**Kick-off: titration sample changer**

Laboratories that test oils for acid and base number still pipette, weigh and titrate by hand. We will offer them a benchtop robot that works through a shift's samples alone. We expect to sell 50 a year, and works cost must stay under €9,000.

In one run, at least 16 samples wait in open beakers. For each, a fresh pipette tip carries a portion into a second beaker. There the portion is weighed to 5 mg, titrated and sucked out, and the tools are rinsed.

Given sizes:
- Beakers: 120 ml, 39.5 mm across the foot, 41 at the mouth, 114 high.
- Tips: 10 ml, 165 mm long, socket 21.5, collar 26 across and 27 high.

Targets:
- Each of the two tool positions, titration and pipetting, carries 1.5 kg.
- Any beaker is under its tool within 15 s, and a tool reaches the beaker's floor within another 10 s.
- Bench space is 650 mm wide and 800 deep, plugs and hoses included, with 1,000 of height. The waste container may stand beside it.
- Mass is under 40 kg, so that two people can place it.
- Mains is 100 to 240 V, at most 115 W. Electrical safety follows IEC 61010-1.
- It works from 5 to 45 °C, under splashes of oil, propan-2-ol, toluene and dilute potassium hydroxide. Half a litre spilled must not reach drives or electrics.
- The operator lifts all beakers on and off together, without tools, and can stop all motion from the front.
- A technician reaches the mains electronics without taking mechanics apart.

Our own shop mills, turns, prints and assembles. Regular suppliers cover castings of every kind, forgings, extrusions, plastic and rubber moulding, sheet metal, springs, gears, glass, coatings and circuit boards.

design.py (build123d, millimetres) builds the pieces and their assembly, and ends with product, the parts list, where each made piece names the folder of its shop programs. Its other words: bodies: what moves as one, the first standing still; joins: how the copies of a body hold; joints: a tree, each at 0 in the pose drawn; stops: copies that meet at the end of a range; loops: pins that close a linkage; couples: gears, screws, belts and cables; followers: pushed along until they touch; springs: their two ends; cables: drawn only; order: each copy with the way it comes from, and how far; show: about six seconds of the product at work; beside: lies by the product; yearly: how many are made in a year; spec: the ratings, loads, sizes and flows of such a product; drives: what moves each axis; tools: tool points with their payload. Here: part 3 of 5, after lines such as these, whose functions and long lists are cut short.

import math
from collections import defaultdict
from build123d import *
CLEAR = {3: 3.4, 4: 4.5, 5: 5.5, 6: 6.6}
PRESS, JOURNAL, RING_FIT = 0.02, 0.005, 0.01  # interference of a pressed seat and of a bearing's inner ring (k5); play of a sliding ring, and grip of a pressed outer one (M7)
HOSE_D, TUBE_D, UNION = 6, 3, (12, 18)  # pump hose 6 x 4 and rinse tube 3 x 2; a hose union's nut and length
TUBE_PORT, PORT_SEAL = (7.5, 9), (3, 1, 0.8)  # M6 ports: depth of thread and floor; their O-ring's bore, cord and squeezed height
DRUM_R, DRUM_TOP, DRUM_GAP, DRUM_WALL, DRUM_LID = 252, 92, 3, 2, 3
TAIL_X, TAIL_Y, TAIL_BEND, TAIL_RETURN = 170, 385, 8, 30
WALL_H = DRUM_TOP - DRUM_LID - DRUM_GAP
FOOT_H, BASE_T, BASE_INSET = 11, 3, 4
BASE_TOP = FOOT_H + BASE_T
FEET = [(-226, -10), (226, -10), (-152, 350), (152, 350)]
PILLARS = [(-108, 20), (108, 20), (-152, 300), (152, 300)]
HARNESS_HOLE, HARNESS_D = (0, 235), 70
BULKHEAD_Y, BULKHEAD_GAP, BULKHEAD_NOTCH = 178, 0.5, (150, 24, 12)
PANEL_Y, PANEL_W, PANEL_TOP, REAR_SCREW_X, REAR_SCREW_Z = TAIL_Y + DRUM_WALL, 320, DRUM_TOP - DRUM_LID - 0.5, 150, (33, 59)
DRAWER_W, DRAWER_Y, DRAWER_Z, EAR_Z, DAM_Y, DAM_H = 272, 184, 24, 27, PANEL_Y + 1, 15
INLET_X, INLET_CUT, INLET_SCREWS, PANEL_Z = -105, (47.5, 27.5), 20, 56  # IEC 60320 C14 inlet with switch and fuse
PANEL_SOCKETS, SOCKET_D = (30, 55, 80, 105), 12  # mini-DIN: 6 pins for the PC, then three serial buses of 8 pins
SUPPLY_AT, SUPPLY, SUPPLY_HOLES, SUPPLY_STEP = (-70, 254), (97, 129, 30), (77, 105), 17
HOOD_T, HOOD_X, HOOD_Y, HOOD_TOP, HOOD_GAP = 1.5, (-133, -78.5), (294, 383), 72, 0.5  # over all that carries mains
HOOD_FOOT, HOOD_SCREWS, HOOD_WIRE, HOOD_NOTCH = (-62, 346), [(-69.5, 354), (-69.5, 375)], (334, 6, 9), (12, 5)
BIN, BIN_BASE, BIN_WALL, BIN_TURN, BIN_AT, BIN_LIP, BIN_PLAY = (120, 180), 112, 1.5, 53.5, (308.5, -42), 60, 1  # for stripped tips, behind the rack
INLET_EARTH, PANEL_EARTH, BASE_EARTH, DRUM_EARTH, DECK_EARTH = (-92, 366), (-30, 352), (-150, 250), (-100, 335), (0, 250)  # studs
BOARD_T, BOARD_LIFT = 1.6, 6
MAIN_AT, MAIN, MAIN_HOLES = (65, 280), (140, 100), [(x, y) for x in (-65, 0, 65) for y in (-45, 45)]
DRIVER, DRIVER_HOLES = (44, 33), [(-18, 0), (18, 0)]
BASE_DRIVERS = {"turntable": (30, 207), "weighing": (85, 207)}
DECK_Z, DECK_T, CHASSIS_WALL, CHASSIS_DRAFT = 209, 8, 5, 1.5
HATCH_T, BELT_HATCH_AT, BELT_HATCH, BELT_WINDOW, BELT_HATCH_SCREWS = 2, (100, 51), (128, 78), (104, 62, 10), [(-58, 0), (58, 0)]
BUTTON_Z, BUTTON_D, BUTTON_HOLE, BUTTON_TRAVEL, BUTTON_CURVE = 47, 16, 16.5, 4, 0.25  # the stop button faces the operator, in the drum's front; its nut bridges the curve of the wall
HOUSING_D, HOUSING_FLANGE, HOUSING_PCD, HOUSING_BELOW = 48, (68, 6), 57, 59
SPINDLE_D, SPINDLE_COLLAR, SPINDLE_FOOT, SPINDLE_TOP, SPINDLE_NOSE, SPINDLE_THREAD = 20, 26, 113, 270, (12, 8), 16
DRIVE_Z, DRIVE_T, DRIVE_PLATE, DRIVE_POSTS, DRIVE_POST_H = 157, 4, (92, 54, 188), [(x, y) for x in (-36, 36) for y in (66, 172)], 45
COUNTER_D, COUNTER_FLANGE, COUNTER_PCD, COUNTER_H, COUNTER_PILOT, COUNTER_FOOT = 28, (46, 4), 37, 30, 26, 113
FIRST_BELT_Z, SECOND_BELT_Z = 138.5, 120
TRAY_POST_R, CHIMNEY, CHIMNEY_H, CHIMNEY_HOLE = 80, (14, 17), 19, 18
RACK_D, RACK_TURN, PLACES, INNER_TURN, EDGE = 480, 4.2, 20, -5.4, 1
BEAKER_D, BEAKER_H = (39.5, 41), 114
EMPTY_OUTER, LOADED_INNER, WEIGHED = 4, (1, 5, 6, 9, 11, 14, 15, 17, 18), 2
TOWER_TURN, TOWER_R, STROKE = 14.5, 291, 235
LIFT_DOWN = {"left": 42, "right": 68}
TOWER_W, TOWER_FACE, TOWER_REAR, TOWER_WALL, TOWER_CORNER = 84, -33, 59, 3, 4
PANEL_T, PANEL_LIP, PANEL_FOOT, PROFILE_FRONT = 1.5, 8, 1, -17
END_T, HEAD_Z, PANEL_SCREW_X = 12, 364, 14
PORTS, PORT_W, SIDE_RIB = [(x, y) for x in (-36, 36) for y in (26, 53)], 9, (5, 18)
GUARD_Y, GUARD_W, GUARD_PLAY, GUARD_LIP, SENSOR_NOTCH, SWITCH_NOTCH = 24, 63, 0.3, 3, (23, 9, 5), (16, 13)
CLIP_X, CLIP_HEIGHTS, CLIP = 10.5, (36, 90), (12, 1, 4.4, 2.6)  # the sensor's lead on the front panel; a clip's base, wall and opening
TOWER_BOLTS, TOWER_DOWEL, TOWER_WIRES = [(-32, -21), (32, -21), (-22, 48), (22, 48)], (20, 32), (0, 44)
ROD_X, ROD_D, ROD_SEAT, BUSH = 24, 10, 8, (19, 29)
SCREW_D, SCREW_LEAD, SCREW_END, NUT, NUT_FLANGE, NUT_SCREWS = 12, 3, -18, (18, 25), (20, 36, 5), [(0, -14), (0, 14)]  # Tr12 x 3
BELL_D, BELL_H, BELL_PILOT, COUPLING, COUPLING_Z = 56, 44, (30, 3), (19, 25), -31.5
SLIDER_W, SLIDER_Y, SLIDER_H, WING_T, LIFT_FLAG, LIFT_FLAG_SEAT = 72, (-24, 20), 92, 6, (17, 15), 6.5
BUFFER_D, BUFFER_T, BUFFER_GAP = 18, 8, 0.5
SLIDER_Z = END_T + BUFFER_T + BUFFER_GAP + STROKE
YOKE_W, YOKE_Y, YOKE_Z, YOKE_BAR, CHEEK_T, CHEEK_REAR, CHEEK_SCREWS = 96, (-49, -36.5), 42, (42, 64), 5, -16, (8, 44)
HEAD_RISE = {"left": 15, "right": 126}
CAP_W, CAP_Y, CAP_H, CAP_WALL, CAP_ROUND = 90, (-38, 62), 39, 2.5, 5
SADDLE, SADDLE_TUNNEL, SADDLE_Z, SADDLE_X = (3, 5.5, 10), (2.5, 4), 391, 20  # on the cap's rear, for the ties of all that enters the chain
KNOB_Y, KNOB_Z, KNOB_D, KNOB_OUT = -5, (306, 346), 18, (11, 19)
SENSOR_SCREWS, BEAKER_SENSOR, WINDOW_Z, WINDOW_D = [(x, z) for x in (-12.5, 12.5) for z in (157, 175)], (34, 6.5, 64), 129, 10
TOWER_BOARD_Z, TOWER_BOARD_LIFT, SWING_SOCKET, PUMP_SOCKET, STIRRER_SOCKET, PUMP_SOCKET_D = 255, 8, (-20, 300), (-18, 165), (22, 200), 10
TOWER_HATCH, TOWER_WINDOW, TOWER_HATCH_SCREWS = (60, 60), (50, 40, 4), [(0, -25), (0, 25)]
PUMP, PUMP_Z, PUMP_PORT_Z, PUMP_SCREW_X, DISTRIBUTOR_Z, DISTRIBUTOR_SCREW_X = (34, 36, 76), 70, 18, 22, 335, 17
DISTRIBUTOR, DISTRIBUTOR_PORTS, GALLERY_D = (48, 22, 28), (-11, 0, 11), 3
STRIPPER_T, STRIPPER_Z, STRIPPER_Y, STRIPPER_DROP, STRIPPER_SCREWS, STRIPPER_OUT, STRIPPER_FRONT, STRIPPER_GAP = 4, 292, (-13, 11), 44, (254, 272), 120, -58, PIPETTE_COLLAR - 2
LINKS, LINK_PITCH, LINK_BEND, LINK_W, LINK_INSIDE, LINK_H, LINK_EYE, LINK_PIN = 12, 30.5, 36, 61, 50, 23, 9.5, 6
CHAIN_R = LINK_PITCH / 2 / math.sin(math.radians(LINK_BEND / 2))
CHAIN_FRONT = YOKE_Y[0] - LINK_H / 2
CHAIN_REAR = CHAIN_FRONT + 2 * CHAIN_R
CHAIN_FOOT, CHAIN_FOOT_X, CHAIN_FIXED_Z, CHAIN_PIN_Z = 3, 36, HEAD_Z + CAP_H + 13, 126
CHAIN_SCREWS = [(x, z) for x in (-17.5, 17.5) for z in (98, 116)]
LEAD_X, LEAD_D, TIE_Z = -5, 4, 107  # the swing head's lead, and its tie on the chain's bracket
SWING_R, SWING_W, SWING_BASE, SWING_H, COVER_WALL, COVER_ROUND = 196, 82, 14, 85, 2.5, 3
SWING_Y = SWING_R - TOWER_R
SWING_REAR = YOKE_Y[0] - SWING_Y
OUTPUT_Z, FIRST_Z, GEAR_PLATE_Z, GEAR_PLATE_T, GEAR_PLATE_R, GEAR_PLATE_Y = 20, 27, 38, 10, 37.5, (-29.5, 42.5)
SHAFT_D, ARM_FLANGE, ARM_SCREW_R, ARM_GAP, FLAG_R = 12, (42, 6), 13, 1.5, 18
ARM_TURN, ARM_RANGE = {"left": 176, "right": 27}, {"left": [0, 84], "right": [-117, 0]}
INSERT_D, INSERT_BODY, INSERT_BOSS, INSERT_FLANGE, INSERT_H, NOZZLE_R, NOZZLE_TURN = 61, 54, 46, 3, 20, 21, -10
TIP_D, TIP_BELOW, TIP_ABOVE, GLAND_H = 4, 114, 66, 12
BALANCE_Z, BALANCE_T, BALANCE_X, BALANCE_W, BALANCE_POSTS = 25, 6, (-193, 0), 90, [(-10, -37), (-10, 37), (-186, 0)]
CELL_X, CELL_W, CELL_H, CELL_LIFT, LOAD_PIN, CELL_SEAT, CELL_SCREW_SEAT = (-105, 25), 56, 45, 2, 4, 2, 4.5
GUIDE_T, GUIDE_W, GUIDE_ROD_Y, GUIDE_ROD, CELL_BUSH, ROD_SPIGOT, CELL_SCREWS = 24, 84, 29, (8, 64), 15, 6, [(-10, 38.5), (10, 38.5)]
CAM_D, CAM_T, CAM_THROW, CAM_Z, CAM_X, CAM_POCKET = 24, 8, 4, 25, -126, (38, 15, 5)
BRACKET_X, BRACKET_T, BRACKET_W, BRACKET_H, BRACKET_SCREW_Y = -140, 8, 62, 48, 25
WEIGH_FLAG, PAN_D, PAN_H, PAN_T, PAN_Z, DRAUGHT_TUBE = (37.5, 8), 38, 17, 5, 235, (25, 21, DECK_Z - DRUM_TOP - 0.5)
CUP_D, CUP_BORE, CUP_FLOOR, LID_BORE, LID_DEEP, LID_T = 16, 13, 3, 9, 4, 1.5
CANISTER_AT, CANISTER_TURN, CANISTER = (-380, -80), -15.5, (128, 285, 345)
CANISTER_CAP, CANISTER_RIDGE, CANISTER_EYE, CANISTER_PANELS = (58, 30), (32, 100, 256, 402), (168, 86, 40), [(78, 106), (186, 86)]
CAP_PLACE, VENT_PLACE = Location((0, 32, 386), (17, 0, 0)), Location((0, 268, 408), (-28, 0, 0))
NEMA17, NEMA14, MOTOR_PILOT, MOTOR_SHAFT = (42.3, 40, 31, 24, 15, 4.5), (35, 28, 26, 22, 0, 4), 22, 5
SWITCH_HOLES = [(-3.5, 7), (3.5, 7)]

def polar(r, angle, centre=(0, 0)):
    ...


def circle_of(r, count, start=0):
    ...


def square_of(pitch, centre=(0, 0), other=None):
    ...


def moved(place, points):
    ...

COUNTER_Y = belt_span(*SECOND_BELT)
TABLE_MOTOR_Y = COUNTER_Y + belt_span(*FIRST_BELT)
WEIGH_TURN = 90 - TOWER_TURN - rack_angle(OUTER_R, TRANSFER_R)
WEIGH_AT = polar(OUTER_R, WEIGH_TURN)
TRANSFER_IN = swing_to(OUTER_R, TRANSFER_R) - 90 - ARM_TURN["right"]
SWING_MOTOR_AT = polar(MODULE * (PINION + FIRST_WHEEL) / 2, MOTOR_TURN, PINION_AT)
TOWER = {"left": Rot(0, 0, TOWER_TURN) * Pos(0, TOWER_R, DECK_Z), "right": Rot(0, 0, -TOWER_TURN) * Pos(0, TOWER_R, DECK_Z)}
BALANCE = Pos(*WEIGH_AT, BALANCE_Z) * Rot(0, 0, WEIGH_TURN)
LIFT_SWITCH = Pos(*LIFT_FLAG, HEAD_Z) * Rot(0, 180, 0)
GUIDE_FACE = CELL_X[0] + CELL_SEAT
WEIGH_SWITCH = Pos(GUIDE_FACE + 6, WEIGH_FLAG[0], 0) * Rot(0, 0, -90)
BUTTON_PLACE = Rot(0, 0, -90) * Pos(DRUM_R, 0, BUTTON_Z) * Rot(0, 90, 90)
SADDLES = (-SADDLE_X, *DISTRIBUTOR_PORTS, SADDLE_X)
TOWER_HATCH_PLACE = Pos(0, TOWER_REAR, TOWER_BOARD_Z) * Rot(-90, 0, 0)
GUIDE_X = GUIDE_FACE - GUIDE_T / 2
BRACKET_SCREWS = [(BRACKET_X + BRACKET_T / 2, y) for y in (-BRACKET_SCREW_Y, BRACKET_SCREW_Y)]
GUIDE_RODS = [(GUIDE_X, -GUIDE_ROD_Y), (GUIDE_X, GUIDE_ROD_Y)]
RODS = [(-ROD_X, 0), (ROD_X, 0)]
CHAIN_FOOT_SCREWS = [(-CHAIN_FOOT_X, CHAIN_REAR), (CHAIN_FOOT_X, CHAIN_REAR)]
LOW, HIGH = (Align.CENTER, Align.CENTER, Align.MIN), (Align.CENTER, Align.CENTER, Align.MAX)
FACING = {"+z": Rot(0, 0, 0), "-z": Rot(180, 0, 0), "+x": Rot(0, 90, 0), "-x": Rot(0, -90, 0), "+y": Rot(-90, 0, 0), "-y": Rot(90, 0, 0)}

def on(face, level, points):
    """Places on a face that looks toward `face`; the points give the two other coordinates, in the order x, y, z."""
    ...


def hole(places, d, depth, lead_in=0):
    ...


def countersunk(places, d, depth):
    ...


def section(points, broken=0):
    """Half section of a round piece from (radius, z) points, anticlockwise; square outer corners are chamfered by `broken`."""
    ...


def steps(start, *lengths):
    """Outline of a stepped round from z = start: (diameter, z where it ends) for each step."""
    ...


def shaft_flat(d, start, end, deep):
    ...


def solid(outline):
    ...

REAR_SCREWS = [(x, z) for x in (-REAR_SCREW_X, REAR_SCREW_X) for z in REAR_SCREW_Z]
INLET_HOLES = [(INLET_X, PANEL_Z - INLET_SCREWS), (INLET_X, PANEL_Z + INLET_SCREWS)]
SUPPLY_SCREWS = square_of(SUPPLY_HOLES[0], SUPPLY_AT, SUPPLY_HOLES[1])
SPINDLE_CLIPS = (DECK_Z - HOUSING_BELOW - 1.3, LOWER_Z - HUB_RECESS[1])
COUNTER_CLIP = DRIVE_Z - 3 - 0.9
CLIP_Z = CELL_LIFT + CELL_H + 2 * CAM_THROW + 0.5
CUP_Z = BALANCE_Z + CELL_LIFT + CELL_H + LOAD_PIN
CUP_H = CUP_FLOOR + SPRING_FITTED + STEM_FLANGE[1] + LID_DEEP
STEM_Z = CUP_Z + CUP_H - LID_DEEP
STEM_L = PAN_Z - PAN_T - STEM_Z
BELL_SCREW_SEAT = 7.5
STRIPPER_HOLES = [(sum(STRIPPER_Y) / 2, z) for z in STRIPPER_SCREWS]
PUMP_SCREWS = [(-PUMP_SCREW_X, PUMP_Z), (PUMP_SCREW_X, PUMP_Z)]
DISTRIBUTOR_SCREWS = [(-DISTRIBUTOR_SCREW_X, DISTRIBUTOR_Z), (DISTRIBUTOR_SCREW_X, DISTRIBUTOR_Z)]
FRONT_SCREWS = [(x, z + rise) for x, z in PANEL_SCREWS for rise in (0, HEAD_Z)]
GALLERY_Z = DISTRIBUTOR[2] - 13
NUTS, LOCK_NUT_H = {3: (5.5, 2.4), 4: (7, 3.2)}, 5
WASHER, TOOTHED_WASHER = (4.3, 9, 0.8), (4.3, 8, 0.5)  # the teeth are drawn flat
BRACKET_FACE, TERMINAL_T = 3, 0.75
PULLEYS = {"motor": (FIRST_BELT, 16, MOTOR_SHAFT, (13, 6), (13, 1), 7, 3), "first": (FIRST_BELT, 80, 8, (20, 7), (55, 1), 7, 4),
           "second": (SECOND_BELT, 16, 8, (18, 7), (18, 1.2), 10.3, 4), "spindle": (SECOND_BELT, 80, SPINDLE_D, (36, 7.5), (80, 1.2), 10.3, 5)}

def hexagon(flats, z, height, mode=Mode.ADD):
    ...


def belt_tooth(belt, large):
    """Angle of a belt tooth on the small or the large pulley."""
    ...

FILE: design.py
def make_pulley(which, turn=0):
    """The middle of the teeth lies on z = 0, the hub above, the set screw on +x; `turn` is the pulley's own against its belt."""
    belt, teeth, bore, hub, flange, face, screw = PULLEYS[which]
    tip, step = teeth * belt[0] / math.tau - belt[4], 360 / teeth
    first = belt_tooth(belt, teeth == belt[-1]) - 90 - turn
    groove = [(-0.36, 0), (-0.25, belt[5] + 0.1), (0.25, belt[5] + 0.1), (0.36, 0)]
    with BuildPart() as pulley:
        with BuildSketch():
            Polygon(*[polar(tip - h, first + (k + u) * step) for k in range(teeth) for u, h in groove], align=None)
        extrude(amount=face / 2, both=True)
        with Locations((0, 0, face / 2), (0, 0, -face / 2 - flange[1])):
            Cylinder(flange[0] / 2, flange[1], align=LOW)
        with Locations((0, 0, face / 2 + flange[1])):
            Cylinder(hub[0] / 2, hub[1], align=LOW)
        Cylinder(bore / 2, 6 * face, mode=Mode.SUBTRACT)
        hole(on("+x", hub[0] / 2, [(0, pulley_screw_z(which))]), screw, hub[0] / 2)
    return pulley.part


def pulley_screw_z(which):
    *_, hub, flange, face, _ = PULLEYS[which]
    return face / 2 + flange[1] + hub[1] / 2


ROD_L = HEAD_Z - END_T + 2 * ROD_SEAT


def make_guide_rod():
    with BuildPart() as rod:
        revolve(section(solid(steps(0, (ROD_D, ROD_L))), 0.8))
    return rod.part


def make_lead_screw():
    """Built at its height over the deck."""
    with BuildPart() as screw:
        revolve(section(solid(steps(SCREW_END, (8, END_T - 7), (8 + JOURNAL, END_T), (SCREW_D, HEAD_Z - 0.3), (8 - RING_FIT, HEAD_Z + 7))), 0.3))
        shaft_flat(8, SCREW_END, SCREW_END + 11, 0.5)
    return screw.part


def make_lead_nut():
    with BuildPart() as nut:
        Cylinder(NUT[0] / 2, NUT[1], align=HIGH)
        with BuildSketch():
            RectangleRounded(*NUT_FLANGE[:2], 5)
        extrude(amount=NUT_FLANGE[2])
        hole(on("+z", NUT_FLANGE[2], [(0, 0)]), SCREW_D + 0.1, NUT[1] + NUT_FLANGE[2])
        hole(on("+z", NUT_FLANGE[2], NUT_SCREWS), CLEAR[3], NUT_FLANGE[2])
    return nut.part


COUPLING_SCREWS = (4, COUPLING[1] - 4)


def make_coupling():
    d, length = COUPLING
    with BuildPart() as coupling:
        revolve(section(steps(0, (d, length)) + steps(0, (MOTOR_SHAFT, length / 2), (8, length))[::-1], 0.3))
        hole(on("+x", d / 2, [(0, z) for z in COUPLING_SCREWS]), 4, d / 2)
    return coupling.part


def make_slot_switch():
    with BuildPart() as switch:
        Box(13, 6.5, 11, align=LOW)
        with Locations((0, SWITCH_HOLES[0][1] - 0.25, 0)):
            Box(13, 7, 2.5, align=LOW)
        with Locations((0, 0, 5)):
            Box(4, 7, 7, align=LOW, mode=Mode.SUBTRACT)
        hole(on("+z", 2.5, SWITCH_HOLES), 3.2, 2.5)
    return switch.part


SENSOR_Z = WINDOW_Z - 9


def make_beaker_sensor():
    """Built at its height over the deck, its face on y = 0."""
    with BuildPart() as sensor:
        with Locations((0, 0, SENSOR_Z)):
            Box(*BEAKER_SENSOR, align=(Align.CENTER, Align.MIN, Align.MIN))
        with Locations(*on("-y", 0, [(0, WINDOW_Z)])):
            Cylinder(WINDOW_D / 2 - 0.3, PANEL_T, align=LOW)
        hole(on("-y", 0, SENSOR_SCREWS), 3, 5.5)
    return sensor.part


def make_weighing_cell():
    """Built at its place over the balance plate."""
    with BuildPart() as cell:
        with Locations((CELL_X[0], 0, CELL_LIFT)):
            Box(CELL_X[1] - CELL_X[0], CELL_W, CELL_H, align=(Align.MIN, Align.CENTER, Align.MIN))
        with Locations((0, 0, CELL_LIFT + CELL_H)):
            Cylinder(6, LOAD_PIN, align=LOW)
        hole(on("+z", CELL_LIFT + CELL_H + LOAD_PIN, [(0, 0)]), 5, 9)
        hole(on("-x", CELL_X[0], [(y, z + CELL_LIFT) for y, z in CELL_SCREWS]), 4, 9)
    return cell.part


TERMINALS = {name: (x, SUPPLY[1] / 2 - 8) for name, x in {"live": -38, "neutral": -28.5, "earth": -19, "minus": 0, "plus": 9.5}.items()}


def make_power_supply():
    width, length, height = SUPPLY
    with BuildPart() as supply:
        Box(width, length, SUPPLY_STEP, align=LOW)
        with Locations((0, -SUPPLY_STEP / 2, 0)):
            Box(width, length - SUPPLY_STEP, height, align=LOW)
        with Locations(*[(*p, SUPPLY_STEP) for p in TERMINALS.values()]):
            Cylinder(3.3, 2.5, align=LOW)
        with Locations((0, -SUPPLY_STEP / 2, height)), GridLocations(12, 12, 7, 8):
            Cylinder(3, 2, mode=Mode.SUBTRACT)
        hole(on("-z", 0, square_of(SUPPLY_HOLES[0], other=SUPPLY_HOLES[1])), 3, 2.5)
    return supply.part


INLET_TABS, INLET_DEEP = {"live": (14, 4), "neutral": (14, -4), "earth": (-11.5, 0)}, 24


def make_mains_inlet():
    with BuildPart() as inlet:
        with BuildSketch():
            RectangleRounded(INLET_CUT[0] + 4, 31, 2)
            SlotCenterToCenter(2 * INLET_SCREWS, 10, rotation=90)
        extrude(amount=3)
        with BuildSketch():
            RectangleRounded(INLET_CUT[0] - 0.4, INLET_CUT[1] - 0.4, 2.3)
        extrude(amount=-INLET_DEEP)
        with Locations((-13.5, 0, 3)):
            Box(16.6, 24.6, 16.5, align=HIGH, mode=Mode.SUBTRACT)
        with Locations((-15.5, -7, 1.5), (-15.5, 7, 1.5), (-11.5, 0, 1.5)):
            Box(4, 2, 15.5, align=HIGH)
        with Locations((14, 0, 3)):  # rocker
            Box(12.6, 17.6, 2, align=LOW)
        with Locations((0.3, 0, 3)):  # fuse drawer
            Box(7, 23, 0.5, align=LOW)
        with Locations(*[(*p, -INLET_DEEP) for p in INLET_TABS.values()]):
            Box(4.8, 0.8, 8, align=HIGH)
        countersunk(on("+z", 3, [(0, -INLET_SCREWS), (0, INLET_SCREWS)]), 3, 3)
    return inlet.part


def make_ring_terminal():
    with BuildPart() as terminal:
        Cylinder(4, TERMINAL_T, align=LOW)
        Box(8, 3.3, TERMINAL_T, align=(Align.MIN, Align.CENTER, Align.MIN))
        with Locations(*on("+x", 17, [(0, 2.15)])):
            Cylinder(2.15, 10, align=HIGH)
        hole(on("+z", TERMINAL_T, [(0, 0)]), 4.3, TERMINAL_T)
    return terminal.part


SOCKET_TAIL = 12


def make_socket(thread, mouth):
    with BuildPart() as socket:
        revolve(section(solid(steps(-SOCKET_TAIL, (thread, 0), (thread + 3, 3))), 0.3))
        hole(on("+z", 3, [(0, 0)]), mouth, 7)
    return socket.part


PLUG_L = 32


def make_plug(mouth):
    with BuildPart() as plug:
        revolve(section(solid(steps(-3.5, (mouth, 3), (12.5, PLUG_L - 10), (7, PLUG_L))), 0.5))
    return plug.part


PUMP_PORTS = on("-x", -PUMP[0] / 2, [(PUMP[1] / 2, PUMP_PORT_Z)]) + on("+x", PUMP[0] / 2, [(PUMP[1] / 2, PUMP_PORT_Z)])  # inlet, outlet


def union_nut():
    """Stands on z = 0, and clamps the hose's end on the cone inside it."""
    across, length = UNION
    with BuildPart(mode=Mode.PRIVATE) as union:
        revolve(section(solid(steps(0, (across - 3, length / 3), (across, length))), 0.6))
        hexagon(across, length / 3, length / 2)
        hole(on("+z", length, [(0, 0)]), HOSE_D, 4)
    return union.part


def make_pump():
    """Hangs on y = 0, head up; z = 0 lies between its screws."""
    width, depth, height = PUMP
    with BuildPart() as pump:
        Box(2 * PUMP_SCREW_X + 10, 2, 20, align=(Align.CENTER, Align.MIN, Align.CENTER))
        with Locations((0, 0, -10)):
            Box(width, depth, height / 2, align=(Align.CENTER, Align.MIN, Align.MIN))
        with Locations((0, depth / 2, -10)):
            Cylinder(14, height / 2, align=HIGH)
        with Locations(*PUMP_PORTS):
            add(union_nut())
        hole(on("+y", 2, [(x, 0) for x, _ in PUMP_SCREWS]), CLEAR[3], 2)
    return pump.part


FITTING_H, NOZZLE_H, FITTING_NOSE = 22, 9, PORT_SEAL[2] - TUBE_PORT[1]


def make_port_seal():
    bore, cord, _ = PORT_SEAL
    with BuildPart() as seal:
        Torus((bore + cord) / 2, cord / 2)
    return seal.part


def make_tube_fitting():
    with BuildPart() as fitting:
        revolve(section(steps(FITTING_NOSE, (4.8, -6), (6, 0), (9, 10), (5, FITTING_H)) + steps(FITTING_NOSE, (2, FITTING_H))[::-1], 0.1))
    return fitting.part


UNION_BODY = 8


def make_hose_union():
    with BuildPart() as union:
        revolve(section(solid(steps(FITTING_NOSE, (4.8, -6), (6, 0), (9, UNION_BODY))), 0.1))
        hexagon(UNION[0] - 2, 1, UNION_BODY - 1)
        with Locations((0, 0, UNION_BODY)):
            add(union_nut())
        hole(on("+z", UNION_BODY + UNION[1], [(0, 0)]), 2.5, UNION_BODY + UNION[1] - FITTING_NOSE)
    return union.part


def make_stopper():
    with BuildPart() as stopper:
        revolve(section(solid(steps(FITTING_NOSE, (4.8, -6), (6, 0), (9, 5))), 0.1))
    return stopper.part


def make_spray_nozzle():
    with BuildPart() as nozzle:
        revolve(section(steps(-INSERT_H - 5, (4, -14), (6, 0), (7.5, NOZZLE_H)) + steps(-INSERT_H - 5, (1.5, NOZZLE_H))[::-1], 0.5))
    return nozzle.part


def make_suction_gland():
    with BuildPart() as gland:
        revolve(section(steps(-16, (8, 0), (11, GLAND_H)) + steps(-16, (TIP_D + 0.05, GLAND_H))[::-1], 0.4))
    return gland.part


TIP_TOP = TIP_ABOVE + 14


def make_suction_tip():
    """Set 20 lower in its gland, it reaches the floor of a beaker; a union nut clamps the hose on its top."""
    with BuildPart() as tip:
        revolve(section(steps(-TIP_BELOW, (TIP_D, TIP_ABOVE), (10, TIP_TOP)) + steps(-TIP_BELOW, (2.5, TIP_TOP - 4), (HOSE_D, TIP_TOP))[::-1], 0.3))
    return tip.part


def make_beaker():
    low, top = (d / 2 for d in BEAKER_D)
    with BuildPart() as beaker:
        revolve(section([(0, 0), (low, 0), (top, BEAKER_H), (top - 1, BEAKER_H), (low - 1, 1), (0, 1)]))
        fillet(beaker.edges().sort_by(Axis.Z)[0], 1)
    return beaker.part


def make_tip_bin():
    """Holds the twenty tips of a run, standing."""
    side, height = BIN

    def tapered(wall):
        with BuildPart(mode=Mode.PRIVATE) as form:
            for z, across in ((wall, BIN_BASE), (height, side)):
                with BuildSketch(Plane.XY.offset(z)):
                    RectangleRounded(across - 2 * wall, across - 2 * wall, 12 - wall)
            loft(ruled=True)
            fillet(form.edges().group_by(Axis.Z)[0], 4 - wall)
        return form.part

    with BuildPart() as tub:
        add(tapered(0))
        add(tapered(BIN_WALL), mode=Mode.SUBTRACT)
    return tub.part


def link_cheek(outer):
    """The outer layer has the eye, the inner one carries the next pin; their shoulders limit the bend."""
    half = LINK_H / 2
    with BuildSketch(Plane.YZ, mode=Mode.PRIVATE) as cheek:
        Polygon((half, 0.5), (half, LINK_PITCH - 0.5), (0, LINK_PITCH - 0.1), (-half, LINK_PITCH - 4.3), (-half, 4.3), (0, 0.1), align=None)
        with Locations((0, 0 if outer else LINK_PITCH)):
            Circle(LINK_EYE)
        with Locations((0, LINK_PITCH if outer else 0)):
            Circle(LINK_EYE + 0.25, mode=Mode.SUBTRACT)
        if outer:
            Circle(LINK_PIN / 2 + 0.1, mode=Mode.SUBTRACT)
    return cheek.sketch


def make_chain_link():
    """Runs from the pin at the origin along z; +y is the outside of the bend."""
    middle = (LINK_W + LINK_INSIDE) / 4
    with BuildPart() as link:
        extrude(Pos(middle + 0.1, 0, 0) * link_cheek(True), LINK_W / 2 - middle - 0.1, dir=(1, 0, 0))
        extrude(Pos(middle - 0.1, 0, 0) * link_cheek(False), middle - 0.1 - LINK_INSIDE / 2, dir=(-1, 0, 0))
        with Locations((middle, 0, LINK_PITCH / 2)):
            Box(1, LINK_H, 10)
        with Locations(*on("+x", LINK_W / 2, [(0, LINK_PITCH)])):
            Cylinder(LINK_PIN / 2, 4, align=HIGH)
        mirror(about=Plane.YZ)
        for outside, length in ((1, 6), (-1, 14)):
            with Locations((0, outside * (LINK_H - 2.5) / 2, LINK_PITCH / 2)):
                Box(LINK_INSIDE + 1, 2.5, length)
    return link.part


def make_chain_foot():
    """The fixed end; the origin is its pin."""
    low = HEAD_Z + CAP_H - CHAIN_FIXED_Z
    with BuildPart() as foot:
        with Locations((0, 0, -LINK_PITCH)):
            add(make_chain_link())
        split(bisect_by=Plane.XY.offset(low))
        with Locations((0, 0, low)):
            Box(2 * CHAIN_FOOT_X + 10, LINK_H, CHAIN_FOOT, align=LOW)
        hole(on("+z", low + CHAIN_FOOT, [(x, 0) for x, _ in CHAIN_FOOT_SCREWS]), CLEAR[4], CHAIN_FOOT)
    return foot.part

def make_chain_bracket():
    """The moving end; the origin is its pin, z points down, and the leads pass behind its face."""
    holes, length = [(x, CHAIN_PIN_Z - z) for x, z in CHAIN_SCREWS], CHAIN_PIN_Z - SWING_H - 5
    with BuildPart() as bracket:
        add(make_chain_link())
        split(bisect_by=Plane.XY.offset(LINK_EYE + 1), keep=Keep.BOTTOM)
        with Locations(*[(x * (LINK_W + LINK_INSIDE) / 4, 0, LINK_EYE + 0.5) for x in (-1, 1)]):
            Box((LINK_W - LINK_INSIDE) / 2, LINK_H, length - LINK_EYE - 0.5, align=LOW)
        with Locations((0, (LINK_H - BRACKET_FACE) / 2, 5)):
            Box(LINK_INSIDE + 1, BRACKET_FACE, length - 5, align=LOW)
        with Locations(*[(LEAD_X + x * (LEAD_D / 2 + 1), 0, CHAIN_PIN_Z - TIE_Z) for x in (-1, 1)]):  # slots for the tie
            Box(2, LINK_H, 3.5, mode=Mode.SUBTRACT)
        with Locations(*on("+y", LINK_H / 2, holes)):
            Cylinder(4, LINK_H, align=HIGH)
        hole(on("+y", LINK_H / 2, holes), CLEAR[4], LINK_H)
    return bracket.part


def make_canister():
    """The origin lies on the bench under the middle of its front."""
    width, length, shoulder = CANISTER
    ridge, front, rear, top = CANISTER_RIDGE

    def lofted(*levels):
        with BuildPart(mode=Mode.PRIVATE) as shape:
            for z, across, y0, y1, corner in levels:
                with BuildSketch(Plane.XY.offset(z)):
                    with Locations((0, (y0 + y1) / 2)):
                        RectangleRounded(across, y1 - y0, corner)
            loft(ruled=True)
        return shape.part

    inset = lambda z, by: (z, width - 2 * by, by, length - by, 26 - by / 2)
    with BuildPart() as canister:
        add(lofted(inset(0, 12), inset(3, 5), inset(9, 1), inset(18, 0), inset(shoulder - 36, 0), inset(shoulder - 24, 2), inset(shoulder - 13, 7), inset(shoulder - 5, 15), inset(shoulder, 26)))
        add(lofted((shoulder - 14, width - 18, front - 40, length - 9, 22), (top - 40, ridge + 34, front - 22, length - 14, 18), (top - 9, ridge + 8, front - 9, rear + 8, 14), (top - 2, ridge, front - 3, rear + 3, 12), (top, ridge - 10, front + 5, rear - 3, 9)))
        with BuildSketch(Plane.YZ):
            with Locations((CANISTER_EYE[0], shoulder + CANISTER_EYE[2] / 2 + 1)):
                RectangleRounded(*CANISTER_EYE[1:], 16)
        extrude(amount=width, both=True, mode=Mode.SUBTRACT)
        with Locations(CAP_PLACE * Pos(0, 0, -3)):
            Cylinder(CANISTER_CAP[0] / 2 - 4, 48, align=HIGH)
        with Locations(VENT_PLACE * Pos(0, 0, -3)):
            Cylinder(9, 32, align=HIGH)
        with BuildSketch(Plane.YZ.offset(width / 2), Plane.YZ.offset(2 - width / 2)):  # stiffening panels
            for z, high in CANISTER_PANELS:
                with Locations((length / 2, z)):
                    RectangleRounded(76, high, 12)
        extrude(amount=-2, mode=Mode.SUBTRACT)
        add(lofted(inset(8, 8), inset(shoulder - 24, 8)), mode=Mode.SUBTRACT)
        hole([CAP_PLACE], CANISTER_CAP[0] - 14, 75)
    return canister.part


def screw_cap(d, bore, height, ribs):
    with BuildPart() as cap:
        Cylinder(d / 2 - 1, height, align=HIGH)
        fillet(cap.edges().sort_by(Axis.Z)[-1], 2)
        with Locations((0, 0, -2.5)), PolarLocations(d / 2 - 1.2, ribs):
            Cylinder(1.2, height - 2.5, align=HIGH)
        hole(on("-z", -height, [(0, 0)]), bore, height - 3)
    return cap.part


def make_canister_cap():
    return screw_cap(CANISTER_CAP[0], CANISTER_CAP[0] - 8, CANISTER_CAP[1], 24)


def make_vent_cap():
    return screw_cap(26, 18, 12, 14)


def make_spout():
    with BuildPart() as spout:
        revolve(section([(0, 0), (8, 0), (7, 14), (2.5, 38), (0, 38)]))
    return spout.part


# ---------------------------------------------------------------- assembly

PLACED, BODIES, JOINS, JOINTS, COUPLES, LOOPS, DRIVES = defaultdict(list), defaultdict(list, frame=[]), [], [], [], [], []


def spot(frame, x=0, y=0, z=0):
    return [round(v, 3) for v in (frame * Pos(x, y, z)).position]


def heading(frame, way="+z"):
    return [round(v, 6) for v in Plane(frame * FACING[way]).z_dir]


def copies(piece, shape):
    return [place * shape for place in PLACED[piece]]


def join(names, other, how):
    JOINS.extend([name, other, how] for name in ([names] if isinstance(names, str) else names))


def hinge(name, base, frame, way="+z", **more):
    JOINTS.append({"name": name, "type": "hinge", "on": base, "moves": name, "at": spot(frame), "axis": heading(frame, way), **more})


def slide(name, base, frame, **more):
    JOINTS.append({"name": name, "type": "slide", "on": base, "moves": name, "at": spot(frame), "axis": [0, 0, 1], **more})


class Group:
    """Pieces that are built up together, in the order in which they go on; places and ways are given in its frame."""

    def __init__(self, name, frame=Location(), body="frame"):
        self.name, self.frame, self.body, self.steps = name, frame, body, []

    def copy(self, piece, place, body=None):
        PLACED[piece].append(self.frame * place)
        BODIES[body or self.body].append(f"{piece}-{len(PLACED[piece])}")
        return BODIES[body or self.body][-1]

    def step(self, names, way="+z", travel=100, **more):
        self.steps.append({"put": names, "from": heading(self.frame, way), "travel": travel, **more} if self.steps else {"put": names})
        return names

    def put(self, piece, place=Location(), way="+z", travel=100, body=None, **more):
        return self.step([self.copy(piece, place, body)], way, travel, **more)[0]

    def put_all(self, piece, places, way=None, travel=60, body=None, then=None):
        """Without a way, each copy comes along its own z; `then` is the way out of a hollow."""
        names, ways = [self.copy(piece, place, body) for place in places], defaultdict(list)
        for name, place in zip(names, places):
            ways[tuple(heading(self.frame, way) if way else heading(self.frame * place))].append(name)
        for along, some in ways.items():
            path = then and [[travel * v for v in along], [100 * v for v in heading(self.frame, then)]]
            self.steps.append({"put": some, "path": path} if path else {"put": some, "from": list(along), "travel": travel})
        return names

    def screws(self, piece, places, body=None):
        """Set screws, and all screws on motors, pumps and moving links, get medium thread lock where their thread is in metal."""
        return self.put_all(piece, places, travel=int(piece.split("x")[-1]) + 5, body=body)

    def fit(self, group, way="+z", travel=100):
        self.steps.append({"group": group.name, "steps": group.steps})
        self.steps.append({"put": ["@" + group.name], "from": heading(self.frame, way), "travel": travel})

    def bearing(self, code, place, way, turns, stands=None, travel=30):
        """Returns its outer and its inner ring. It is pressed by its tight ring before the other one is seated, so that no force passes the balls."""
        return self.step([self.copy(f"Bearing {code} outer", place, stands), self.copy(f"Bearing {code} inner", place, turns)], way, travel)

    def stepper(self, size, place, rotor, way, turn=0, travel=30):
        return self.step([self.copy(f"Stepper {size}", place), self.copy(f"Stepper {size} shaft", place * Rot(0, 0, turn), rotor)], way, travel)

    def switch(self, place):
        self.put_all("Home switch", [place], travel=15)
        self.screws("Button screw M3x6", [place * p for p in on("+z", 2.5, SWITCH_HOLES)])

    def board(self, piece, place, holes, sheet=None):
        """On its standoffs, which are clinched if a `sheet` carries them; `place` lies on what carries them."""
        if sheet:
            join(self.put_all("Clinch standoff", [place * Pos(*p, -DRUM_WALL) for p in holes], "-z", 12), sheet, "press")
        else:
            self.put_all("Board standoff", [place * Pos(*p) for p in holes], travel=8)
        self.put_all(piece, [place * Pos(0, 0, BOARD_LIFT)], travel=15)
        self.screws("Button screw M3x5", [place * p for p in on("+z", BOARD_LIFT + BOARD_T, holes)])
        return self.frame * place * Pos(0, 0, BOARD_LIFT + BOARD_T)

    def socket(self, piece, place, wall, nut=None):
        name, = self.put_all(piece, [place], travel=20)
        self.put_all(nut or piece + " nut", [place * Pos(0, 0, -wall) * FACING["-z"]], travel=12)
        return name

    def sealed(self, piece, ports):
        self.put_all("Port seal", [port * Pos(0, 0, FITTING_NOSE - PORT_SEAL[2] / 2) for port in ports], travel=12)
        self.put_all(piece, ports, travel=12)

    def earth_stud(self, screw, place, wall, *turns):
        """On bare metal; `place` lies on the wall's inner face, and each turn is a wire's terminal."""
        self.screws(screw, [place * Pos(0, 0, -wall) * FACING["-z"]])
        self.put_all("Toothed washer", [place], travel=15)
        self.put_all("Nut M4", [place * Pos(0, 0, TOOTHED_WASHER[2])], travel=15)
        terminals = [place * Pos(0, 0, TOOTHED_WASHER[2] + NUTS[4][1] + k * TERMINAL_T) * Rot(0, 0, turn) for k, turn in enumerate(turns)]
        for terminal in terminals:
            self.put_all("Earth terminal", [terminal], travel=12)
        self.put_all("Lock nut M4", [terminals[-1] * Pos(0, 0, TERMINAL_T)], travel=12)
        return [self.frame * terminal for terminal in terminals]

    def pulley(self, which, place, body, flat, screw):
        name = self.put(which.capitalize() + " pulley", place, "-z", 45, body)
        self.put_all(screw, [place * p for p in on("+x", flat + int(screw.split("x")[-1]), [(0, pulley_screw_z(which))])], travel=35, body=body, then="-z")
        return name


def meshed(turn, teeth, line, other):
    """Turn of the gear with `other` teeth that lies toward `line` from a gear which stands at `turn`."""
    return line + 180 + 180 / other - (turn - line) * teeth / other


def chain_pins(side, lift=0):
    """(y, z) of each pin in the tower's frame, from the fixed end over the bend to the moving end."""
    end = SLIDER_Z - LIFT_DOWN[side] + YOKE_Z + YOKE_BAR[0] + HEAD_RISE[side] + CHAIN_PIN_Z + lift

    def on_way(s, top):
        up, bend = top - CHAIN_FIXED_Z, math.pi * CHAIN_R
        if s < up:
            return CHAIN_REAR, CHAIN_FIXED_Z + s
        return polar(CHAIN_R, math.degrees((s - up) / CHAIN_R), (CHAIN_FRONT + CHAIN_R, top)) if s < up + bend else (CHAIN_FRONT, top - (s - up - bend))

    def halve(low, high, short):
        for _ in range(40):
            low, high = ((low + high) / 2, high) if short((low + high) / 2) else (low, (low + high) / 2)
        return low

    def laid(top):
        pins, s = [on_way(0, top)], 0
        for _ in range(LINKS):
            s = halve(s, s + 2 * LINK_PITCH, lambda t: math.dist(on_way(t, top), pins[-1]) < LINK_PITCH)
            pins.append(on_way(s, top))
        return pins

    return laid(halve(max(end, CHAIN_FIXED_Z), end + LINKS * LINK_PITCH, lambda top: laid(top)[-1][1] < end))


def chain_turns(side, lift=0):
    pins = chain_pins(side, lift)
    return [(math.degrees(math.atan2(a[0] - b[0], b[1] - a[1])) + 90) % 360 - 90 for a, b in zip(pins, pins[1:])]


def chain_bends(side, lift=0):
    turns = chain_turns(side, lift)
    return [b - a for a, b in zip([0] + turns, turns + [180])]


def link_places(side):
    return [Location((0, *pin), (turn, 0, 0)) for pin, turn in zip(chain_pins(side), chain_turns(side))]


def slider_frame(side):
    return TOWER[side] * Pos(0, 0, SLIDER_Z - LIFT_DOWN[side])


def swing_frame(side):
    return slider_frame(side) * Pos(0, SWING_Y, YOKE_Z + YOKE_BAR[0] + HEAD_RISE[side])


def arm_frame(side):
    return swing_frame(side) * Pos(0, 0, -ARM_GAP) * Rot(0, 0, ARM_TURN[side])


BOARDS, EARTH, CROWN = {}, {}, 7
RACK = Rot(0, 0, RACK_TURN)
TO_BALANCE = WEIGH_TURN - RACK_TURN - WEIGHED * 360 / PLACES
PAN_DROP = PAN_Z - PAN_T - DECK_Z - CHIMNEY_H
BUTTON = Pos(0, 0, DRUM_GAP) * BUTTON_PLACE
INLET = Pos(INLET_X, PANEL_Y, PANEL_Z) * FACING["+y"]
CAM_MOTOR = Pos(BRACKET_X, 0, CAM_Z) * FACING["+x"]
TABLE_MOTOR = Pos(0, TABLE_MOTOR_Y, DRIVE_Z) * FACING["-z"]
LEAD_Y = SWING_REAR - LINK_H + BRACKET_FACE + LEAD_D / 2
SWING_MOTOR = Pos(*SWING_MOTOR_AT, GEAR_PLATE_Z + GEAR_PLATE_T) * Rot(0, 180, 0)


def build_balance():
    g = Group("balance", BALANCE)
    plate = g.put("Balance plate")
    join(g.put_all("Carrier rod", [Pos(*p) for p in GUIDE_RODS]), plate, "press")
    g.switch(WEIGH_SWITCH)

    drive = Group("cam drive", BALANCE)
    drive.put("Cam motor plate", Pos(BRACKET_X, 0, 0) * Rot(0, 90, 90))
    motor = drive.stepper(17, CAM_MOTOR, "weighing cam", "-x", 90)
    drive.screws("Cap screw M3x8", on("+x", BRACKET_X + BRACKET_T - 3.5, square_of(NEMA17[2], (0, CAM_Z))))
    drive.put("Lift cam", Pos(CAM_X, 0, CAM_Z - CAM_THROW) * FACING["+x"], "+x", 15, "weighing cam")
    drive.screws("Set screw M3x6", on("+y", 8, [(CAM_X + CAM_T / 2, CAM_Z)]), "weighing cam")
    g.fit(drive)
    g.screws("Cap screw M4x16", on("-z", -BALANCE_T, BRACKET_SCREWS))

    lift = Group("cell", BALANCE, "weighing lift")
    carrier = lift.put("Cell carrier", Pos(GUIDE_X, 0, CELL_LIFT))
    join(lift.put_all("Ball bush 8", [Pos(*p, CELL_LIFT) for p in GUIDE_RODS]), carrier, "glue")
    join(lift.put_all("Pin 2.5x12", on("+x", GUIDE_FACE - 4, [WEIGH_FLAG]), travel=8), carrier, "press")
    lift.put("Weighing cell", way="+x", travel=10)
    lift.screws("Cap screw M4x25", on("-x", GUIDE_FACE - GUIDE_T + CELL_SCREW_SEAT, [(y, z + CELL_LIFT) for y, z in CELL_SCREWS]))
    g.fit(lift)
    g.put_all("Circlip 8", [Pos(*p, CLIP_Z) for p in GUIDE_RODS], travel=5)

    pedestal, stem = Group("pedestal", Pos(*WEIGH_AT, CUP_Z), "weighing lift"), Group("stem", Pos(*WEIGH_AT, STEM_Z), "pedestal")
    cup = pedestal.put("Pedestal cup")
    pedestal.put("Pedestal spring", Pos(0, 0, CUP_FLOOR), travel=CUP_H)
    join(stem.put("Pedestal stem"), stem.put("Pedestal foot", way="-z", travel=10), "press")
    pedestal.fit(stem, travel=15)
    join(pedestal.put("Pedestal lid", Pos(0, 0, CUP_H), travel=STEM_L + 10), cup, "press")
    g.fit(pedestal, travel=15)
    slide("pedestal", "weighing lift", stem.frame, range=[-PAN_DROP, 0])

    hinge("weighing cam", "frame", BALANCE * CAM_MOTOR, "-z", range=[0, 180], after={"turntable": TO_BALANCE})
    slide("weighing lift", "frame", BALANCE * Pos(*GUIDE_RODS[0], CAM_Z), range=[0, 2 * CAM_THROW])
    DRIVES.append({"joint": "weighing cam", "by": motor, "rated": 0.2, "peak": 0.3, "speed": 90})
    return g


def build_plinth(g):
    base = g.put("Base plate", Pos(0, 0, FOOT_H))
    join(g.put_all("Clinch nut M6", [Pos(*p, BASE_TOP) for p in FEET], travel=10), base, "press")
    g.put_all("Levelling foot", [Pos(*p, FOOT_H) for p in FEET], "-z", 22)
    g.put_all("Pillar", [Pos(*p, BASE_TOP) for p in PILLARS])
    g.screws("Cap screw M6x12", on("-z", FOOT_H, PILLARS))
    EARTH["base"] = g.earth_stud("Cap screw M4x16", Pos(*BASE_EARTH, BASE_TOP), BASE_T, 290, 90, 245)
    posts = moved(BALANCE, BALANCE_POSTS)
    g.put_all("Balance spacer", [Pos(*p, BASE_TOP) for p in posts])
    g.fit(build_balance())
    g.screws("Cap screw M4x16", on("-z", FOOT_H, posts))

    drum = Group("drum")
    top = drum.put("Drum top", Pos(0, 0, DRUM_TOP - DRUM_LID))
    wall = drum.put("Drum wall", Pos(0, 0, DRUM_GAP), "-z")
    sides = drum.put_all("Tail side", [Pos(0, 0, DRUM_GAP), Location((0, 0, DRUM_GAP + WALL_H), (0, 180, 0))], "+y")
    bulkhead = drum.put("Bulkhead", Pos(0, BULKHEAD_Y + DRUM_WALL, BASE_TOP + BULKHEAD_GAP) * FACING["-y"], "-z")
    join([wall, *sides, bulkhead], top, "weld")
    join(sides, wall, "weld")
    for (x, _), nut in zip(REAR_SCREWS, drum.put_all("Clinch nut M4", on("-y", TAIL_Y - DRUM_WALL, REAR_SCREWS), travel=10)):
        join(nut, sides[x < 0], "press")
    join(drum.put("Draught tube", Pos(*WEIGH_AT, DRUM_TOP)), top, "glue")
    drum.put("Harness grommet", Pos(*HARNESS_HOLE, DRUM_TOP), travel=10)
    EARTH["drum"] = drum.earth_stud("Cap screw M4x16", on("-z", DRUM_TOP - DRUM_LID, [DRUM_EARTH])[0], DRUM_LID, 120)
    button = drum.step([drum.copy("Stop button", BUTTON), drum.copy("Stop button head", BUTTON, "stop button")], "-y", 40)
    drum.put_all("Stop button nut", [BUTTON * Pos(0, 0, -DRUM_WALL - BUTTON_CURVE) * FACING["-z"]], travel=35)
    JOINTS.append({"name": "stop button", "type": "slide", "on": "frame", "moves": "stop button", "at": spot(BUTTON), "axis": heading(BUTTON, "-z"), "range": [0, BUTTON_TRAVEL], "holds_by": button})
    g.fit(drum, travel=PAN_Z + 5)
    return top


def build_rear_panel():
    g = Group("rear panel")
    panel = g.put("Rear panel")
    join(g.put_all("Clinch nut M4", on("-z", DRAWER_Z - DRUM_WALL, HOOD_SCREWS), travel=10), panel, "press")
    BOARDS["main"] = g.board("Main board", Pos(*MAIN_AT, DRAWER_Z), MAIN_HOLES, panel)
    for name, at in BASE_DRIVERS.items():
        BOARDS[name] = g.board("Driver board", Pos(*at, DRAWER_Z), DRIVER_HOLES, panel)
    EARTH["inlet"] = g.earth_stud("Cap screw M4x16", Pos(*INLET_EARTH, DRAWER_Z), DRUM_WALL, 230)
    EARTH["panel"] = g.earth_stud("Cap screw M4x16", Pos(*PANEL_EARTH, DRAWER_Z), DRUM_WALL, 205, 300)
    g.put("Mains inlet", INLET, "+y", 40)
    g.screws("Countersunk screw M3x10", on("+y", PANEL_Y + 3, INLET_HOLES))
    g.put_all("Nut M3", on("-y", TAIL_Y, INLET_HOLES), travel=30)
    for k, place in enumerate(on("+y", PANEL_Y, [(x, PANEL_Z) for x in PANEL_SOCKETS])):
        g.socket("Bus socket" if k else "PC socket", place, DRUM_WALL, "Mini-DIN socket nut")
    g.put("Power supply", Pos(*SUPPLY_AT, DRAWER_Z))
    g.screws("Button screw M3x4", on("-z", DRAWER_Z - DRUM_WALL, SUPPLY_SCREWS))
    g.put("Mains hood", travel=70)
    g.put_all("Toothed washer", on("+z", DRAWER_Z + HOOD_T, HOOD_SCREWS), travel=15)
    g.screws("Button screw M4x8", on("+z", DRAWER_Z + HOOD_T + TOOTHED_WASHER[2], HOOD_SCREWS))
    return g


def build_turntable(chassis):
    g = Group("spindle")
    housing = g.put("Spindle housing", Pos(0, 0, DECK_Z))
    join(g.bearing("6004", Pos(0, 0, DECK_Z - HOUSING_BELOW), "-z", "turntable")[0], housing, "press")
    s = Group("spindle with its bearing")
    spindle = s.put("Spindle", RACK, body="turntable")
    join(s.bearing("6004", Pos(0, 0, DECK_Z + HOUSING_FLANGE[1] - 12), "-z", "turntable", travel=110)[1], spindle, "press")
    g.fit(s, travel=110)
    g.put("Circlip 20", Pos(0, 0, SPINDLE_CLIPS[0] + 0.1), "-z", 40, "turntable")
    chassis.fit(g, travel=110)
    chassis.screws("Cap screw M4x12", on("+z", DECK_Z + HOUSING_FLANGE[1], circle_of(HOUSING_PCD / 2, 4, 45)))
    large = chassis.pulley("spindle", RACK * Pos(0, 0, SECOND_BELT_Z), "turntable", SPINDLE_D / 2 - 1, "Set screw M5x8")

    g, counter = Group("belt drive"), Pos(0, COUNTER_Y, 0)
    g.put("Drive plate", Pos(0, 0, DRIVE_Z - DRIVE_T))
    g.put("Countershaft housing", counter * Pos(0, 0, DRIVE_Z))
    g.screws("Cap screw M4x8", [counter * p for p in on("+z", DRIVE_Z + COUNTER_FLANGE[1], circle_of(COUNTER_PCD / 2, 4, 45))])
    s = Group("countershaft with its bearing")
    shaft = s.put("Countershaft", counter, body="countershaft")
    join(s.bearing("608", counter * Pos(0, 0, DRIVE_Z + COUNTER_H - 7), "-z", "countershaft", travel=80)[1], shaft, "press")
    g.fit(s)
    join(g.bearing("608", counter * Pos(0, 0, DRIVE_Z - 3), "-z", "countershaft", travel=55)[1], shaft, "press")  # with the shaft's head on the anvil
    g.put("Circlip 8", counter * Pos(0, 0, COUNTER_CLIP + 0.1), "-z", 45, "countershaft")
    motor = g.stepper(17, TABLE_MOTOR, "turntable rotor", "+z")
    g.screws("Cap screw M3x8", on("-z", DRIVE_Z - DRIVE_T, square_of(NEMA17[2], (0, TABLE_MOTOR_Y))))
    small = g.pulley("motor", Pos(0, TABLE_MOTOR_Y, FIRST_BELT_Z), "turntable rotor", MOTOR_SHAFT / 2 - 0.5, "Set screw M3x4")
    first = g.pulley("first", counter * Pos(0, 0, FIRST_BELT_Z), "countershaft", 3.5, "Set screw M4x5")
    second = g.pulley("second", counter * Pos(0, 0, SECOND_BELT_Z), "countershaft", 3.5, "Set screw M4x5")
    g.put_all("Drive post", [Pos(*p, DRIVE_Z) for p in DRIVE_POSTS])
    g.screws("Cap screw M4x12", on("-z", DRIVE_Z - DRIVE_T, DRIVE_POSTS))
    chassis.fit(g, "-z", 120)
    chassis.screws("Countersunk screw M4x20", on("+z", DECK_Z, DRIVE_POSTS))
    # The endless belts are slipped on from below, the upper one first, while motor and plate stand at the slack ends of their slots
    belts = [chassis.put(piece, Location((0, y, z), (0, 0, -90)), in_place="wound") for piece, y, z in (("First belt", TABLE_MOTOR_Y, FIRST_BELT_Z), ("Second belt", COUNTER_Y, SECOND_BELT_Z))]

    hinge("turntable", "frame", Pos(0, 0, DECK_Z))
    hinge("countershaft", "frame", counter * Pos(0, 0, DRIVE_Z))
    hinge("turntable rotor", "frame", Pos(0, TABLE_MOTOR_Y, DRIVE_Z))
    COUPLES.append({"follows": "countershaft", "drive": "turntable", "between": [second, large], "belt": belts[1]})
    COUPLES.append({"follows": "turntable rotor", "drive": "countershaft", "between": [small, first], "belt": belts[0]})
    DRIVES.append({"joint": "turntable", "by": motor, "rated": 2, "peak": 3, "speed": 40})


def build_tower(side):
    lift, turning, z = f"{side} lift", f"{side} screw", SLIDER_Z - LIFT_DOWN[side]
    g = Group(f"{side} tower", TOWER[side])
    foot = g.put("Tower foot")
    join(g.put("Pin 4x14", Pos(*TOWER_DOWEL, -6), "-z", 10), foot, "press")

    m = Group(f"{side} lift motor", TOWER[side])
    motor = m.stepper("17 braked", Pos(0, 0, -BELL_H) * Rot(0, 0, 180), turning, "+z", 180)
    m.put("Coupling", Pos(0, 0, COUPLING_Z), body=turning)
    m.screws("Set screw M4x6", on("+x", MOTOR_SHAFT / 2 + 5.5, [(0, COUPLING_Z + COUPLING_SCREWS[0])]), turning)
    m.put("Motor bell")
    g.fit(m, "-z", 30)
    g.screws("Cap screw M3x55", on("+z", BELL_SCREW_SEAT, square_of(NEMA17[2])))
    rods = g.put_all("Guide rod", [Pos(*p, END_T - ROD_SEAT) for p in RODS], travel=12)
    for name, rod in zip(g.put_all("Buffer", [Pos(*p, END_T) for p in RODS], travel=HEAD_Z + 10), rods):
        join(name, rod, "press")

    s = Group(f"{side} slider", slider_frame(side), lift)
    slider = s.put("Slider")
    join(s.put_all("Ball bush 10", on("+z", SLIDER_H - BUSH[1], RODS) + on("-z", BUSH[1], RODS), travel=32), slider, "glue")
    join(s.put("Pin 2.5x16", Pos(*LIFT_FLAG, SLIDER_H - LIFT_FLAG_SEAT), travel=8), slider, "press")
    screw, nut = s.step([s.copy("Lead screw", Pos(0, 0, -z), turning), s.copy("Lead screw nut", Pos(0, 0, SLIDER_H))], travel=HEAD_Z + 30)
    s.screws("Cap screw M3x12", on("+z", SLIDER_H + NUT_FLANGE[2], NUT_SCREWS))
    join(s.bearing("608", Pos(0, 0, END_T - 7 - z), "-z", turning, "frame", 35)[1], screw, "press")
    g.fit(s, travel=HEAD_Z + 30)
    g.put_all("Set screw M4x6", on("+x", COUPLING[0] / 2, [(0, COUPLING_Z + COUPLING_SCREWS[1])]), travel=BELL_D / 2, body=turning)
    for level in (2, 1):
        for name, rod in zip(g.put_all("Buffer", [Pos(*p, HEAD_Z - level * BUFFER_T) for p in RODS], travel=30), rods):
            join(name, rod, "press")

    p = Group(f"{side} housing", TOWER[side])
    p.put("Tower profile")
    d = Group(f"{side} driver", TOWER[side] * TOWER_HATCH_PLACE * Rot(0, 180, 180))
    d.put("Tower hatch", FACING["-z"])
    d.put_all("Tower standoff", [Pos(*at) for at in DRIVER_HOLES], travel=10)
    d.screws("Button screw M3x5", on("-z", -HATCH_T, DRIVER_HOLES))
    d.put("Driver board", Pos(0, 0, TOWER_BOARD_LIFT), travel=15)
    d.screws("Button screw M3x5", on("+z", TOWER_BOARD_LIFT + BOARD_T, DRIVER_HOLES))
    BOARDS[lift] = d.frame * Pos(0, 0, TOWER_BOARD_LIFT + BOARD_T)
    p.fit(d, "+y", 30)
    p.screws("Button screw M3x5", [TOWER_HATCH_PLACE * Pos(*at, HATCH_T) for at in TOWER_HATCH_SCREWS])
    swing_at, pump_at, stirrer_at = on("+y", TOWER_REAR, [SWING_SOCKET, PUMP_SOCKET, STIRRER_SOCKET])
    socket = p.socket("Mini-DIN socket", swing_at, TOWER_WALL)
    join(p.put("Swing plug", swing_at, "+y", 10), socket, "press")  # pushed in by hand, and held by its contacts
    p.socket("Stirrer socket", stirrer_at, TOWER_WALL)
    p.socket("Pump socket", pump_at, TOWER_WALL)
    p.put("Pump plug", pump_at, "+y", 10)
    p.put("Pump", Pos(0, TOWER_REAR, PUMP_Z), "+y", 10)
    p.screws("Button screw M3x5", on("+y", TOWER_REAR + 2, PUMP_SCREWS))
    if side == "left":
        block = Pos(0, TOWER_REAR + DISTRIBUTOR[1] / 2, DISTRIBUTOR_Z - 5)
        p.put("Distributor", block, "+y", 10)
        p.screws("Cap screw M3x25", on("+y", TOWER_REAR + DISTRIBUTOR[1], DISTRIBUTOR_SCREWS))
        p.sealed("Tube fitting", [block * port for port in on("+z", DISTRIBUTOR[2], [(x, 0) for x in DISTRIBUTOR_PORTS])])
        p.sealed("Hose union", [block * FACING["-z"]])
        p.sealed("Stopper", [block * port for port in on("+x", DISTRIBUTOR[0] / 2, [(0, GALLERY_Z)])])
    else:
        p.put("Tip stripper", way="+x", travel=10)
        p.put_all("Washer M4", on("+x", TOWER_W / 2 + STRIPPER_T, STRIPPER_HOLES), travel=10)
        p.screws("Cap screw M4x10", on("+x", TOWER_W / 2 + STRIPPER_T + WASHER[2], STRIPPER_HOLES))
    g.fit(p, "+y")
    g.screws("Countersunk screw M4x20", on("-z", 0, PORTS))
    g.put("Cable guard", Pos(0, GUARD_Y + PANEL_T / 2, END_T) * FACING["-y"], travel=HEAD_Z)

    h = Group(f"{side} head plate", TOWER[side])
    head = h.put("Tower head", Pos(0, 0, HEAD_Z))
    join(h.bearing("608", Pos(0, 0, HEAD_Z), "-z", turning)[0], head, "press")
    h.switch(LIFT_SWITCH)
    g.fit(h, travel=30)
    g.screws("Countersunk screw M4x20", on("+z", HEAD_Z + END_T, PORTS))

    f = Group(f"{side} front", TOWER[side])
    panel = f.put("Front panel")
    join(f.put_all("Cable clip", on("+y", TOWER_FACE + PANEL_T, [(CLIP_X, z) for z in CLIP_HEIGHTS]), travel=10), panel, "glue")
    f.put("Beaker sensor", Pos(0, TOWER_FACE + PANEL_T, 0), "+y", 20)
    f.screws("Button screw M3x6", on("-y", TOWER_FACE, SENSOR_SCREWS))
    g.fit(f, "-y", 20)
    g.screws("Button screw M3x6", on("-y", TOWER_FACE, FRONT_SCREWS))
    for piece, height in zip(("Short knob", "Long knob"), KNOB_Z):
        g.put_all(piece, on("+x", TOWER_W / 2, [(KNOB_Y, height)]) + on("-x", -TOWER_W / 2, [(KNOB_Y, height)]), travel=7)
    cap = g.put("Tower cap", Pos(0, 0, HEAD_Z), travel=20)
    g.put("Chain foot", Pos(0, CHAIN_REAR, CHAIN_FIXED_Z), travel=10)
    g.screws("Cap screw M4x40", on("+z", HEAD_Z + CAP_H + CHAIN_FOOT, CHAIN_FOOT_SCREWS))
    ties = [("Cable tie", LEAD_D)] + ([("Tube tie", TUBE_D)] * 3 + [("Hose tie", HOSE_D)]) * (side == "left")
    for (piece, d), x in zip(ties, SADDLES):
        join(g.put(piece, Pos(x, CAP_Y[1] + SADDLE[1] + d / 2, SADDLE_Z) * Rot(180, 0, 0), in_place="tied"), cap, "tie")

    off_stripper = {"after": {"right swing": TRANSFER_IN}} if side == "right" else {}
    slide(lift, "frame", slider_frame(side) * Pos(*RODS[0], SLIDER_H / 2), range=[LIFT_DOWN[side] - STROKE, LIFT_DOWN[side]], **off_stripper)
    hinge(turning, "frame", TOWER[side])
    COUPLES.append({"follows": turning, "drive": lift, "ratio": -360 / SCREW_LEAD, "between": [screw, nut], "unit": True})
    DRIVES.append({"joint": lift, "by": motor, "rated": 100, "peak": 150, "speed": 25})
    return g
